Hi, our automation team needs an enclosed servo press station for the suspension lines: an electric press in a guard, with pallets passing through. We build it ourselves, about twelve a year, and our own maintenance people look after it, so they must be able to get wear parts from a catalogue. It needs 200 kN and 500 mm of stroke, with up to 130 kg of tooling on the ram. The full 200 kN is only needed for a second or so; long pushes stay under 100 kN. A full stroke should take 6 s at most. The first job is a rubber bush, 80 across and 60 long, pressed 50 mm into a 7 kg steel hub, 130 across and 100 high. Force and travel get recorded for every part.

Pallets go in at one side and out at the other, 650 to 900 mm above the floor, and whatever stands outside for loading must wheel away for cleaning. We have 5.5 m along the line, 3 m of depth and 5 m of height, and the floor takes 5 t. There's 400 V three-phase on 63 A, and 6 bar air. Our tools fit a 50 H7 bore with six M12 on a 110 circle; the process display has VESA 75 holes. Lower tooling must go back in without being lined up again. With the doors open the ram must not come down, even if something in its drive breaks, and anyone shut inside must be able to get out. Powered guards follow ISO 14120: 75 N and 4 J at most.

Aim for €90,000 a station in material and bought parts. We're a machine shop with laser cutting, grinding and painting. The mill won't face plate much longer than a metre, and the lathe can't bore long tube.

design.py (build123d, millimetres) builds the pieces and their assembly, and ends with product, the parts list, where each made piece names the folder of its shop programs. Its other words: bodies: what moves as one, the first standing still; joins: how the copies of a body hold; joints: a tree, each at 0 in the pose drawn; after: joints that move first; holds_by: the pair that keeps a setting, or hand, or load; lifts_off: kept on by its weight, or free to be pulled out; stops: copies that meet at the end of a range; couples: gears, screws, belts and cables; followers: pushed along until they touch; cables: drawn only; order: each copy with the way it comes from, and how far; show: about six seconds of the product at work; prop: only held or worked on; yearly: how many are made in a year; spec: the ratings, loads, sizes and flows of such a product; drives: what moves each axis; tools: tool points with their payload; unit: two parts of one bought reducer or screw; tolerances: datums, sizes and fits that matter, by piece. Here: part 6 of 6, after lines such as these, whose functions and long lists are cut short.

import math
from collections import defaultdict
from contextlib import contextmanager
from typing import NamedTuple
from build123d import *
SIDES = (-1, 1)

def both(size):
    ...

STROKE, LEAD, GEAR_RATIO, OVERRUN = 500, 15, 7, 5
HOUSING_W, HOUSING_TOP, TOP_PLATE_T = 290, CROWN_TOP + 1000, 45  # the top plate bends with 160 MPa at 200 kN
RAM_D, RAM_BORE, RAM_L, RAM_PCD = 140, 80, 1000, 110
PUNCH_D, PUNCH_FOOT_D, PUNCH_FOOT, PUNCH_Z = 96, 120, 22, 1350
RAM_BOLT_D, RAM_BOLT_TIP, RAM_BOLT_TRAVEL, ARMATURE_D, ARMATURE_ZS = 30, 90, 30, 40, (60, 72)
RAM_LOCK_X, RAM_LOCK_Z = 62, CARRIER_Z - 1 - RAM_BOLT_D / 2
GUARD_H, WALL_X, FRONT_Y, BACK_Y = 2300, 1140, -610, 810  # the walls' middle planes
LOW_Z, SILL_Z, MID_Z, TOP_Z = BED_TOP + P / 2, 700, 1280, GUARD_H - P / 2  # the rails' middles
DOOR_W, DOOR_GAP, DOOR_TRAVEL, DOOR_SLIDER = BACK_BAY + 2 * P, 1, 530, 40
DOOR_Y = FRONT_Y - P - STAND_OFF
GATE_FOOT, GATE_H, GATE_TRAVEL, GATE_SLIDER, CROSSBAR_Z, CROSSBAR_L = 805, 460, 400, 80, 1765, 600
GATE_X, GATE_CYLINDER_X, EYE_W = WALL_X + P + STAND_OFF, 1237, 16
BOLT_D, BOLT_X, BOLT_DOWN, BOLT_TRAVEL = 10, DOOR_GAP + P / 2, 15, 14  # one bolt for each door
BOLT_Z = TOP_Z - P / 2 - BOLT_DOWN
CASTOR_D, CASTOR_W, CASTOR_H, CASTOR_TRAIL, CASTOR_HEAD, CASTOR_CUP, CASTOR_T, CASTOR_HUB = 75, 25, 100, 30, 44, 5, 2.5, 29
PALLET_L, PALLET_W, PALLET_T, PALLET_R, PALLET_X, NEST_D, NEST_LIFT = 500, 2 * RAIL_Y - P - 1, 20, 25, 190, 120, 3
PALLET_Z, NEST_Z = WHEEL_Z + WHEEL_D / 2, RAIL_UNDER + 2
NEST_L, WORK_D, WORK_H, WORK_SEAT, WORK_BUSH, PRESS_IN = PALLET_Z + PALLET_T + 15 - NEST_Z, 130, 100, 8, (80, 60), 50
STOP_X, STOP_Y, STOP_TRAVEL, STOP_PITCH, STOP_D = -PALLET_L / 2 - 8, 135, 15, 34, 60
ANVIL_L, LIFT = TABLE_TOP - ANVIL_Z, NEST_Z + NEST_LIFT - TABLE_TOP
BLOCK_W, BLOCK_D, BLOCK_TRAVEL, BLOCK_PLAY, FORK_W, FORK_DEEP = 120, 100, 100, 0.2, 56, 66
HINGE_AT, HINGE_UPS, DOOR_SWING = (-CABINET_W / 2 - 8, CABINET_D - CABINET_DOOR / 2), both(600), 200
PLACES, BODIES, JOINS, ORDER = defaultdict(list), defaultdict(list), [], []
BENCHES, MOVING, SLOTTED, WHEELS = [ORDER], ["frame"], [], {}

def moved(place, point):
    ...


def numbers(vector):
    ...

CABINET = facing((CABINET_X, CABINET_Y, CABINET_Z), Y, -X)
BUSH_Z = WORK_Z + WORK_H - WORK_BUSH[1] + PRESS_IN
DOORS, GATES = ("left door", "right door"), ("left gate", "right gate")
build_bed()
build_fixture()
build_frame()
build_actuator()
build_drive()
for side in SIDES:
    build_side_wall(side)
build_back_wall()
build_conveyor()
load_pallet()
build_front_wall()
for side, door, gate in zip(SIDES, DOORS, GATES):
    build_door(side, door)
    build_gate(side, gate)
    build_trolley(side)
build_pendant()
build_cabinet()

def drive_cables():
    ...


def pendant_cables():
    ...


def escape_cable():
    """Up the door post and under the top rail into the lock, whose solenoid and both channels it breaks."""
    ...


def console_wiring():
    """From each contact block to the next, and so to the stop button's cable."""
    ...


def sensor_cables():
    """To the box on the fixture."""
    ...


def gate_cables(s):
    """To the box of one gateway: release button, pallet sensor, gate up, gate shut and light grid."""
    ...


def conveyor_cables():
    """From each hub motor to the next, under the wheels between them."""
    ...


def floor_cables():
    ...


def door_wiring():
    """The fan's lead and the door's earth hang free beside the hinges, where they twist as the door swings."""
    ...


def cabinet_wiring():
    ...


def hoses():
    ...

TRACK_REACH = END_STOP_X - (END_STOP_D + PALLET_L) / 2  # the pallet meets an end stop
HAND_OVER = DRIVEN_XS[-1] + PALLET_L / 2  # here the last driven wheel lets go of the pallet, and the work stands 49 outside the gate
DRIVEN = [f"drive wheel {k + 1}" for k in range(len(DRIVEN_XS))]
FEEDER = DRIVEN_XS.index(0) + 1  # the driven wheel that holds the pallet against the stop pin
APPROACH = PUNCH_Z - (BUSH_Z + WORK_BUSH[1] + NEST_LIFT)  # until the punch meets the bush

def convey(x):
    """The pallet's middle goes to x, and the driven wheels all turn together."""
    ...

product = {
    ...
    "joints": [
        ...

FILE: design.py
        *({"name": gate, "type": "slide", "on": "frame", "moves": gate, "at": [s * GATE_X, 0, GATE_FOOT], "axis": [0, 0, 1], "range": [0, GATE_TRAVEL]} for s, gate in zip(SIDES, GATES)),
        *({"name": door, "type": "slide", "on": "frame", "moves": door, "at": [s * DOOR_W / 2, DOOR_Y, TOP_Z], "axis": [s, 0, 0], "range": [0, DOOR_TRAVEL], "holds_by": "hand"}
          for s, door in zip(SIDES, DOORS)),
        {"name": "lock", "type": "slide", "on": "frame", "moves": "lock", "at": [0, FRONT_Y, BOLT_Z], "axis": [0, -1, 0], "range": [0, BOLT_TRAVEL]},
        {"name": "ram lock", "type": "slide", "on": "frame", "moves": "ram lock", "at": [RAM_LOCK_X, HOUSING_W / 2, RAM_LOCK_Z], "axis": [0, -1, 0], "range": [0, RAM_BOLT_TRAVEL]},
        *({"name": wheel, "type": "hinge", "on": "frame", "moves": wheel, "at": numbers(spot), "axis": [0, 1, 0]} for wheel, spot in WHEELS.items()),
        *(joint for k, place in enumerate(PLACES["Castor head"], 1) for joint in (
            {"name": f"castor {k}", "type": "hinge", "on": "frame", "moves": f"castor {k}", "at": numbers(place.position), "axis": [0, 0, 1]},
            {"name": f"castor wheel {k}", "type": "hinge", "on": f"castor {k}", "moves": f"castor wheel {k}",
             "at": numbers(moved(place, (CASTOR_TRAIL, 0, CASTOR_D / 2 - CASTOR_H))), "axis": [0, 1, 0]})),
        # The heads of the buttons are drawn fast to what carries them
        {"name": "pallet", "type": "slide", "on": "frame", "moves": "pallet", "at": [PALLET_X, 0, PALLET_Z], "axis": [1, 0, 0], "range": [x - PALLET_X for x in both(TRACK_REACH)],
         "after": {gate: GATE_TRAVEL for gate in GATES}, "lifts_off": True},
        {"name": "nest", "type": "slide", "on": "pallet", "moves": "nest", "at": [PALLET_X, 0, PALLET_Z], "axis": [0, 0, 1], "range": [0, NEST_LIFT], "lifts_off": True},
        # The bush is a workpiece: a hand starts it 10 mm into the hub, and can pull it out again before it is pressed
        {"name": "bush", "type": "slide", "on": "nest", "moves": "bush", "at": [PALLET_X, 0, BUSH_Z], "axis": [0, 0, -1], "range": [0, PRESS_IN], "holds_by": ["Work bush-1", "Work hub-1"]},
        # Shut, the cabinet's door is held by its lock
        {"name": "cabinet door", "type": "hinge", "on": "frame", "moves": "cabinet door", "at": numbers(moved(CABINET, (HINGE_AT[0], 0, HINGE_AT[1]))), "axis": [0, 0, -1],
         "range": [0, DOOR_SWING], "lifts_off": True, "holds_by": "hand"},
    ],
    "stops": [
        *({"joint": door, "at": end, "between": [f"Door track slider-{4 * k + j}", f"Door track-{2 * k + 1}"]} for k, door in enumerate(DOORS) for j, end in enumerate((0, DOOR_TRAVEL), 1)),
        *({"joint": "pallet", "at": x - PALLET_X, "between": ["Pallet-1", f"End stop-{k}"]} for k, x in enumerate(both(TRACK_REACH), 1)),
        {"joint": "ram", "at": -OVERRUN, "between": ["Roller nut-1", "Buffer-2"]},
        {"joint": "ram", "at": STROKE + OVERRUN, "between": ["Nut carrier-1", "Buffer-1"]},
        {"joint": "bush", "at": PRESS_IN, "between": ["Work bush-1", "Work hub-1"]},
    ],
    "couples": [
        {"follows": "screw", "drive": "ram", "ratio": 360 / LEAD, "between": ["Roller screw-1", "Roller nut-1"], "unit": True},
        {"follows": "rotor", "drive": "screw", "ratio": GEAR_RATIO, "between": ["Sun shaft-1", "Planet carrier-1"], "unit": True},
        {"follows": DRIVEN[FEEDER - 1], "drive": "pallet", "between": [f"Drive wheel-{FEEDER}", "Pallet-1"], "friction": True},
    ],
    "followers": [
        {"joint": "nest", "between": ["Nest-1", "Anvil-1"], "toward": -1},
    ],
    # Ram: 51 N m x 7 x 0.95 (gearbox) x 0.84 (screw) on a lead of 15 give 119 kN; the drive limits the motor to 86 N m, 50 A, for 200 kN.
    #   That is 570 N m on the gearbox. The brake holds 290 kN. All screws on ram, spindle and piston rods are set with thread locker.
    #   The ram lock's bolt carries ram and tool, 2.9 kN, whatever becomes of brake, gearbox or coupling.
    # Anvil: its throttles, set to 0.16 l/s a bar, hold it to 150 mm/s; it meets the nest with 0.2 J, which lifts the work by under 2 in its seat of 8.
    # Gates: 3 bar on 412 mm2 give 124 N, of which 59 N are left over their weight; they sink by their own 65 N. One throttle each way holds them to 0.4 m/s and 0.5 J,
    #   within the 75 N and 4 J of ISO 14120, and the cylinders' cushions take that up. When the air is dumped, the check valves hold them where they are.
    # Pallet: a hand pushes it from a trolley onto the first driven wheel, and takes it from the last. Each wheel gives 0.7 N m on a radius of 35, 20 N;
    #   they creep from the creep sensor on, and keep the pallet pressed against the stop pin until the anvil is up.
    "drives": [
        {"joint": "ram", "by": ["Motor stator-1", "Motor rotor-1"], "rated": 119000, "peak": 200000, "speed": 107, "brake": True},
        {"joint": "anvil", "by": ["Lift barrel-1", "Lift rod-1"], "rated": 750, "peak": 750, "speed": 150},
        {"joint": "block", "by": ["Pusher barrel-1", "Pusher rod-1"], "rated": 3700, "peak": 3700, "speed": 200},
        {"joint": "lock", "by": ["Door lock-1", "Lock bolt-1"], "rated": 10, "peak": 10, "speed": 100},
        {"joint": "ram lock", "by": ["Ram lock-1", "Ram bolt-1"], "rated": 30, "peak": 30, "speed": 100},
        {"joint": "stop", "by": ["Stop body-1", "Stop pin-1"], "rated": 120, "peak": 120, "speed": 100},
        *({"joint": gate, "by": [f"Gate barrel-{k}", f"Gate rod-{k}"], "rated": 124, "peak": 124, "speed": 400} for k, gate in enumerate(GATES, 1)),
        {"joint": "pallet", "by": [f"Drive hub-{FEEDER}", f"Drive wheel-{FEEDER}"], "rated": 20, "peak": 20, "speed": 200},
        *({"joint": wheel, "by": [f"Drive hub-{k}", f"Drive wheel-{k}"], "rated": 0.7, "peak": 0.7, "speed": 325} for k, wheel in enumerate(DRIVEN, 1) if k != FEEDER),
    ],
    "tools": [{"on": "Punch-1", "at": [0, 0, PUNCH_Z], "payload_kg": 130}],
    # 400 V three-phase, fused at 50 A: mains cable, main switch, two contactors in series, filter, servo drive (73 A, 100 A peak, braking resistor).
    #   Earth: from the mains cable to the terminal rail's bar, which is bolted to the mounting plate; one wire each to cabinet, door, bed and guard.
    #   Motor: drive, orange cable. Encoder: drive's feedback input, green cable. Reference sensor: drive's input, home cable.
    # 24 V, 20 A: the main switch's load side feeds a 6 A breaker, that the power supply, and that the fused terminals; with the switch off only its line terminals are live.
    #   The terminals feed PLC, monitor, network switch, board, brake relay, screens, valves, hub motors and fan,
    #     and the servo drive's control side, which keeps encoder and bus alive while the contactors are open.
    #   Brake (2.1 A): the brake relay breaks both leads, each pole on its own channel of the safety PLC, and its varistor lets the coil drop fast.
    #     The PLC reads back both poles and, through two more cores of the brake cable, the brake's release switch; it tests the brake against the motor once a shift.
    #   Load cell: bridge amplifier on the board, force cable; its zero is trimmed to 0.5 V, and 200 kN give 4.5 V at the process monitor.
    #   Stop button, console buttons and door lock: safety PLC, two channels; it halts the ram, drops the brake, opens both contactors, cuts the hub motors and dumps the air.
    #   Ram lock (0.8 A): safety PLC, ram lock cable, with both its switches. The doors are freed only with the ram at home and the bolt in, and the drive only with the bolt back.
    #   Escape box: its button inside the guard breaks both channels and the lock's solenoid, so that the press stops and the bolts spring back.
    #   Touch panel: network switch, with its 24 V in the same cable. Display: process monitor. Fan: terminals.
    #   Valves, air unit, three sensor boxes and hub motors (seven, 2.9 A in all, conveyor cable): safety PLC through the terminals. The line cable reaches the neighbouring stations.
    #   Box on the fixture: creep sensor, the stop's sensor, and both ends of the lift and of each pusher. The anvil waits for the pallet, the block for anvil up,
    #     and the ram for block in and gates shut; the anvil sinks only after block out, and stop, gates and pallet move only after anvil down.
    #   Box of each gateway (left and right gate cable): release button and its lamp, pallet sensor, light grid, gate up and gate shut.
    #     In: the button lifts the gate; the wheels start on gate up and pallet sensor; the gate sinks when sensor and grid are clear.
    #     Out: the wheels start on gate up, and stop 1 s after the work has passed the grid; the gate sinks when the pallet is taken off its sensor, the grid is clear and the button is pressed.
    #     A broken grid lifts a sinking gate again.
    # Air, 6 bar: supply hose, air unit, valve terminal; two throttled hoses to the lift, two to each pusher and one to the stop;
    #   to each gate a pilot hose, and a lifting hose through regulator, throttle and check valve.
    "cables": [*drive_cables(), *pendant_cables(), escape_cable(), *console_wiring(), *sensor_cables(), *gate_cables(-1), *gate_cables(1),
               *conveyor_cables(), *floor_cables(), *cabinet_wiring(), *door_wiring(), *hoses()],
    "order": ORDER,
    "show": [
        {"move": {"lock": BOLT_TRAVEL, "stop": STOP_TRAVEL, **convey(0)}, "seconds": 0.7},
        {"move": {"anvil": LIFT}, "seconds": 0.5},
        {"move": {"block": BLOCK_TRAVEL}, "seconds": 0.4},
        {"move": {"ram": APPROACH}, "seconds": 1.2},
        {"move": {"ram": APPROACH + PRESS_IN, "bush": PRESS_IN}, "seconds": 0.6},
        {"move": {"ram": 0}, "seconds": 1},
        {"move": {"block": 0}, "seconds": 0.3},
        {"move": {"anvil": 0, "stop": 0, "ram lock": RAM_BOLT_TRAVEL, **{gate: GATE_TRAVEL for gate in GATES}}, "seconds": 0.7},
        {"move": {**convey(HAND_OVER), "lock": 0}, "seconds": 1.2},
        {"move": {door: DOOR_TRAVEL for door in DOORS}, "seconds": 0.8},
    ],
    # At a trial fit each first piece is set true and screwed down, and its pin holes guide drill and reamer into the second, the base plate's through a bush
    "tolerances": {"together": [["Base plate", "Bed"], ["Sole plate", "Side wall"], ["Table", "Side wall"],
                                ["Base flange", "Crown"], ["Base flange", "Side plate"], ["Top plate", "Side plate"]]},
    "spec": {
        "grams": 3700000,
        "volts": 400,
        "watts": 16000,
        "loads": [{"joint": "ram", "newtons": 200000}],
        "mates": [["Display shelf-1", "VESA 75"], ["Ram nose-1", f"PCD {RAM_PCD}"]],
    },
}
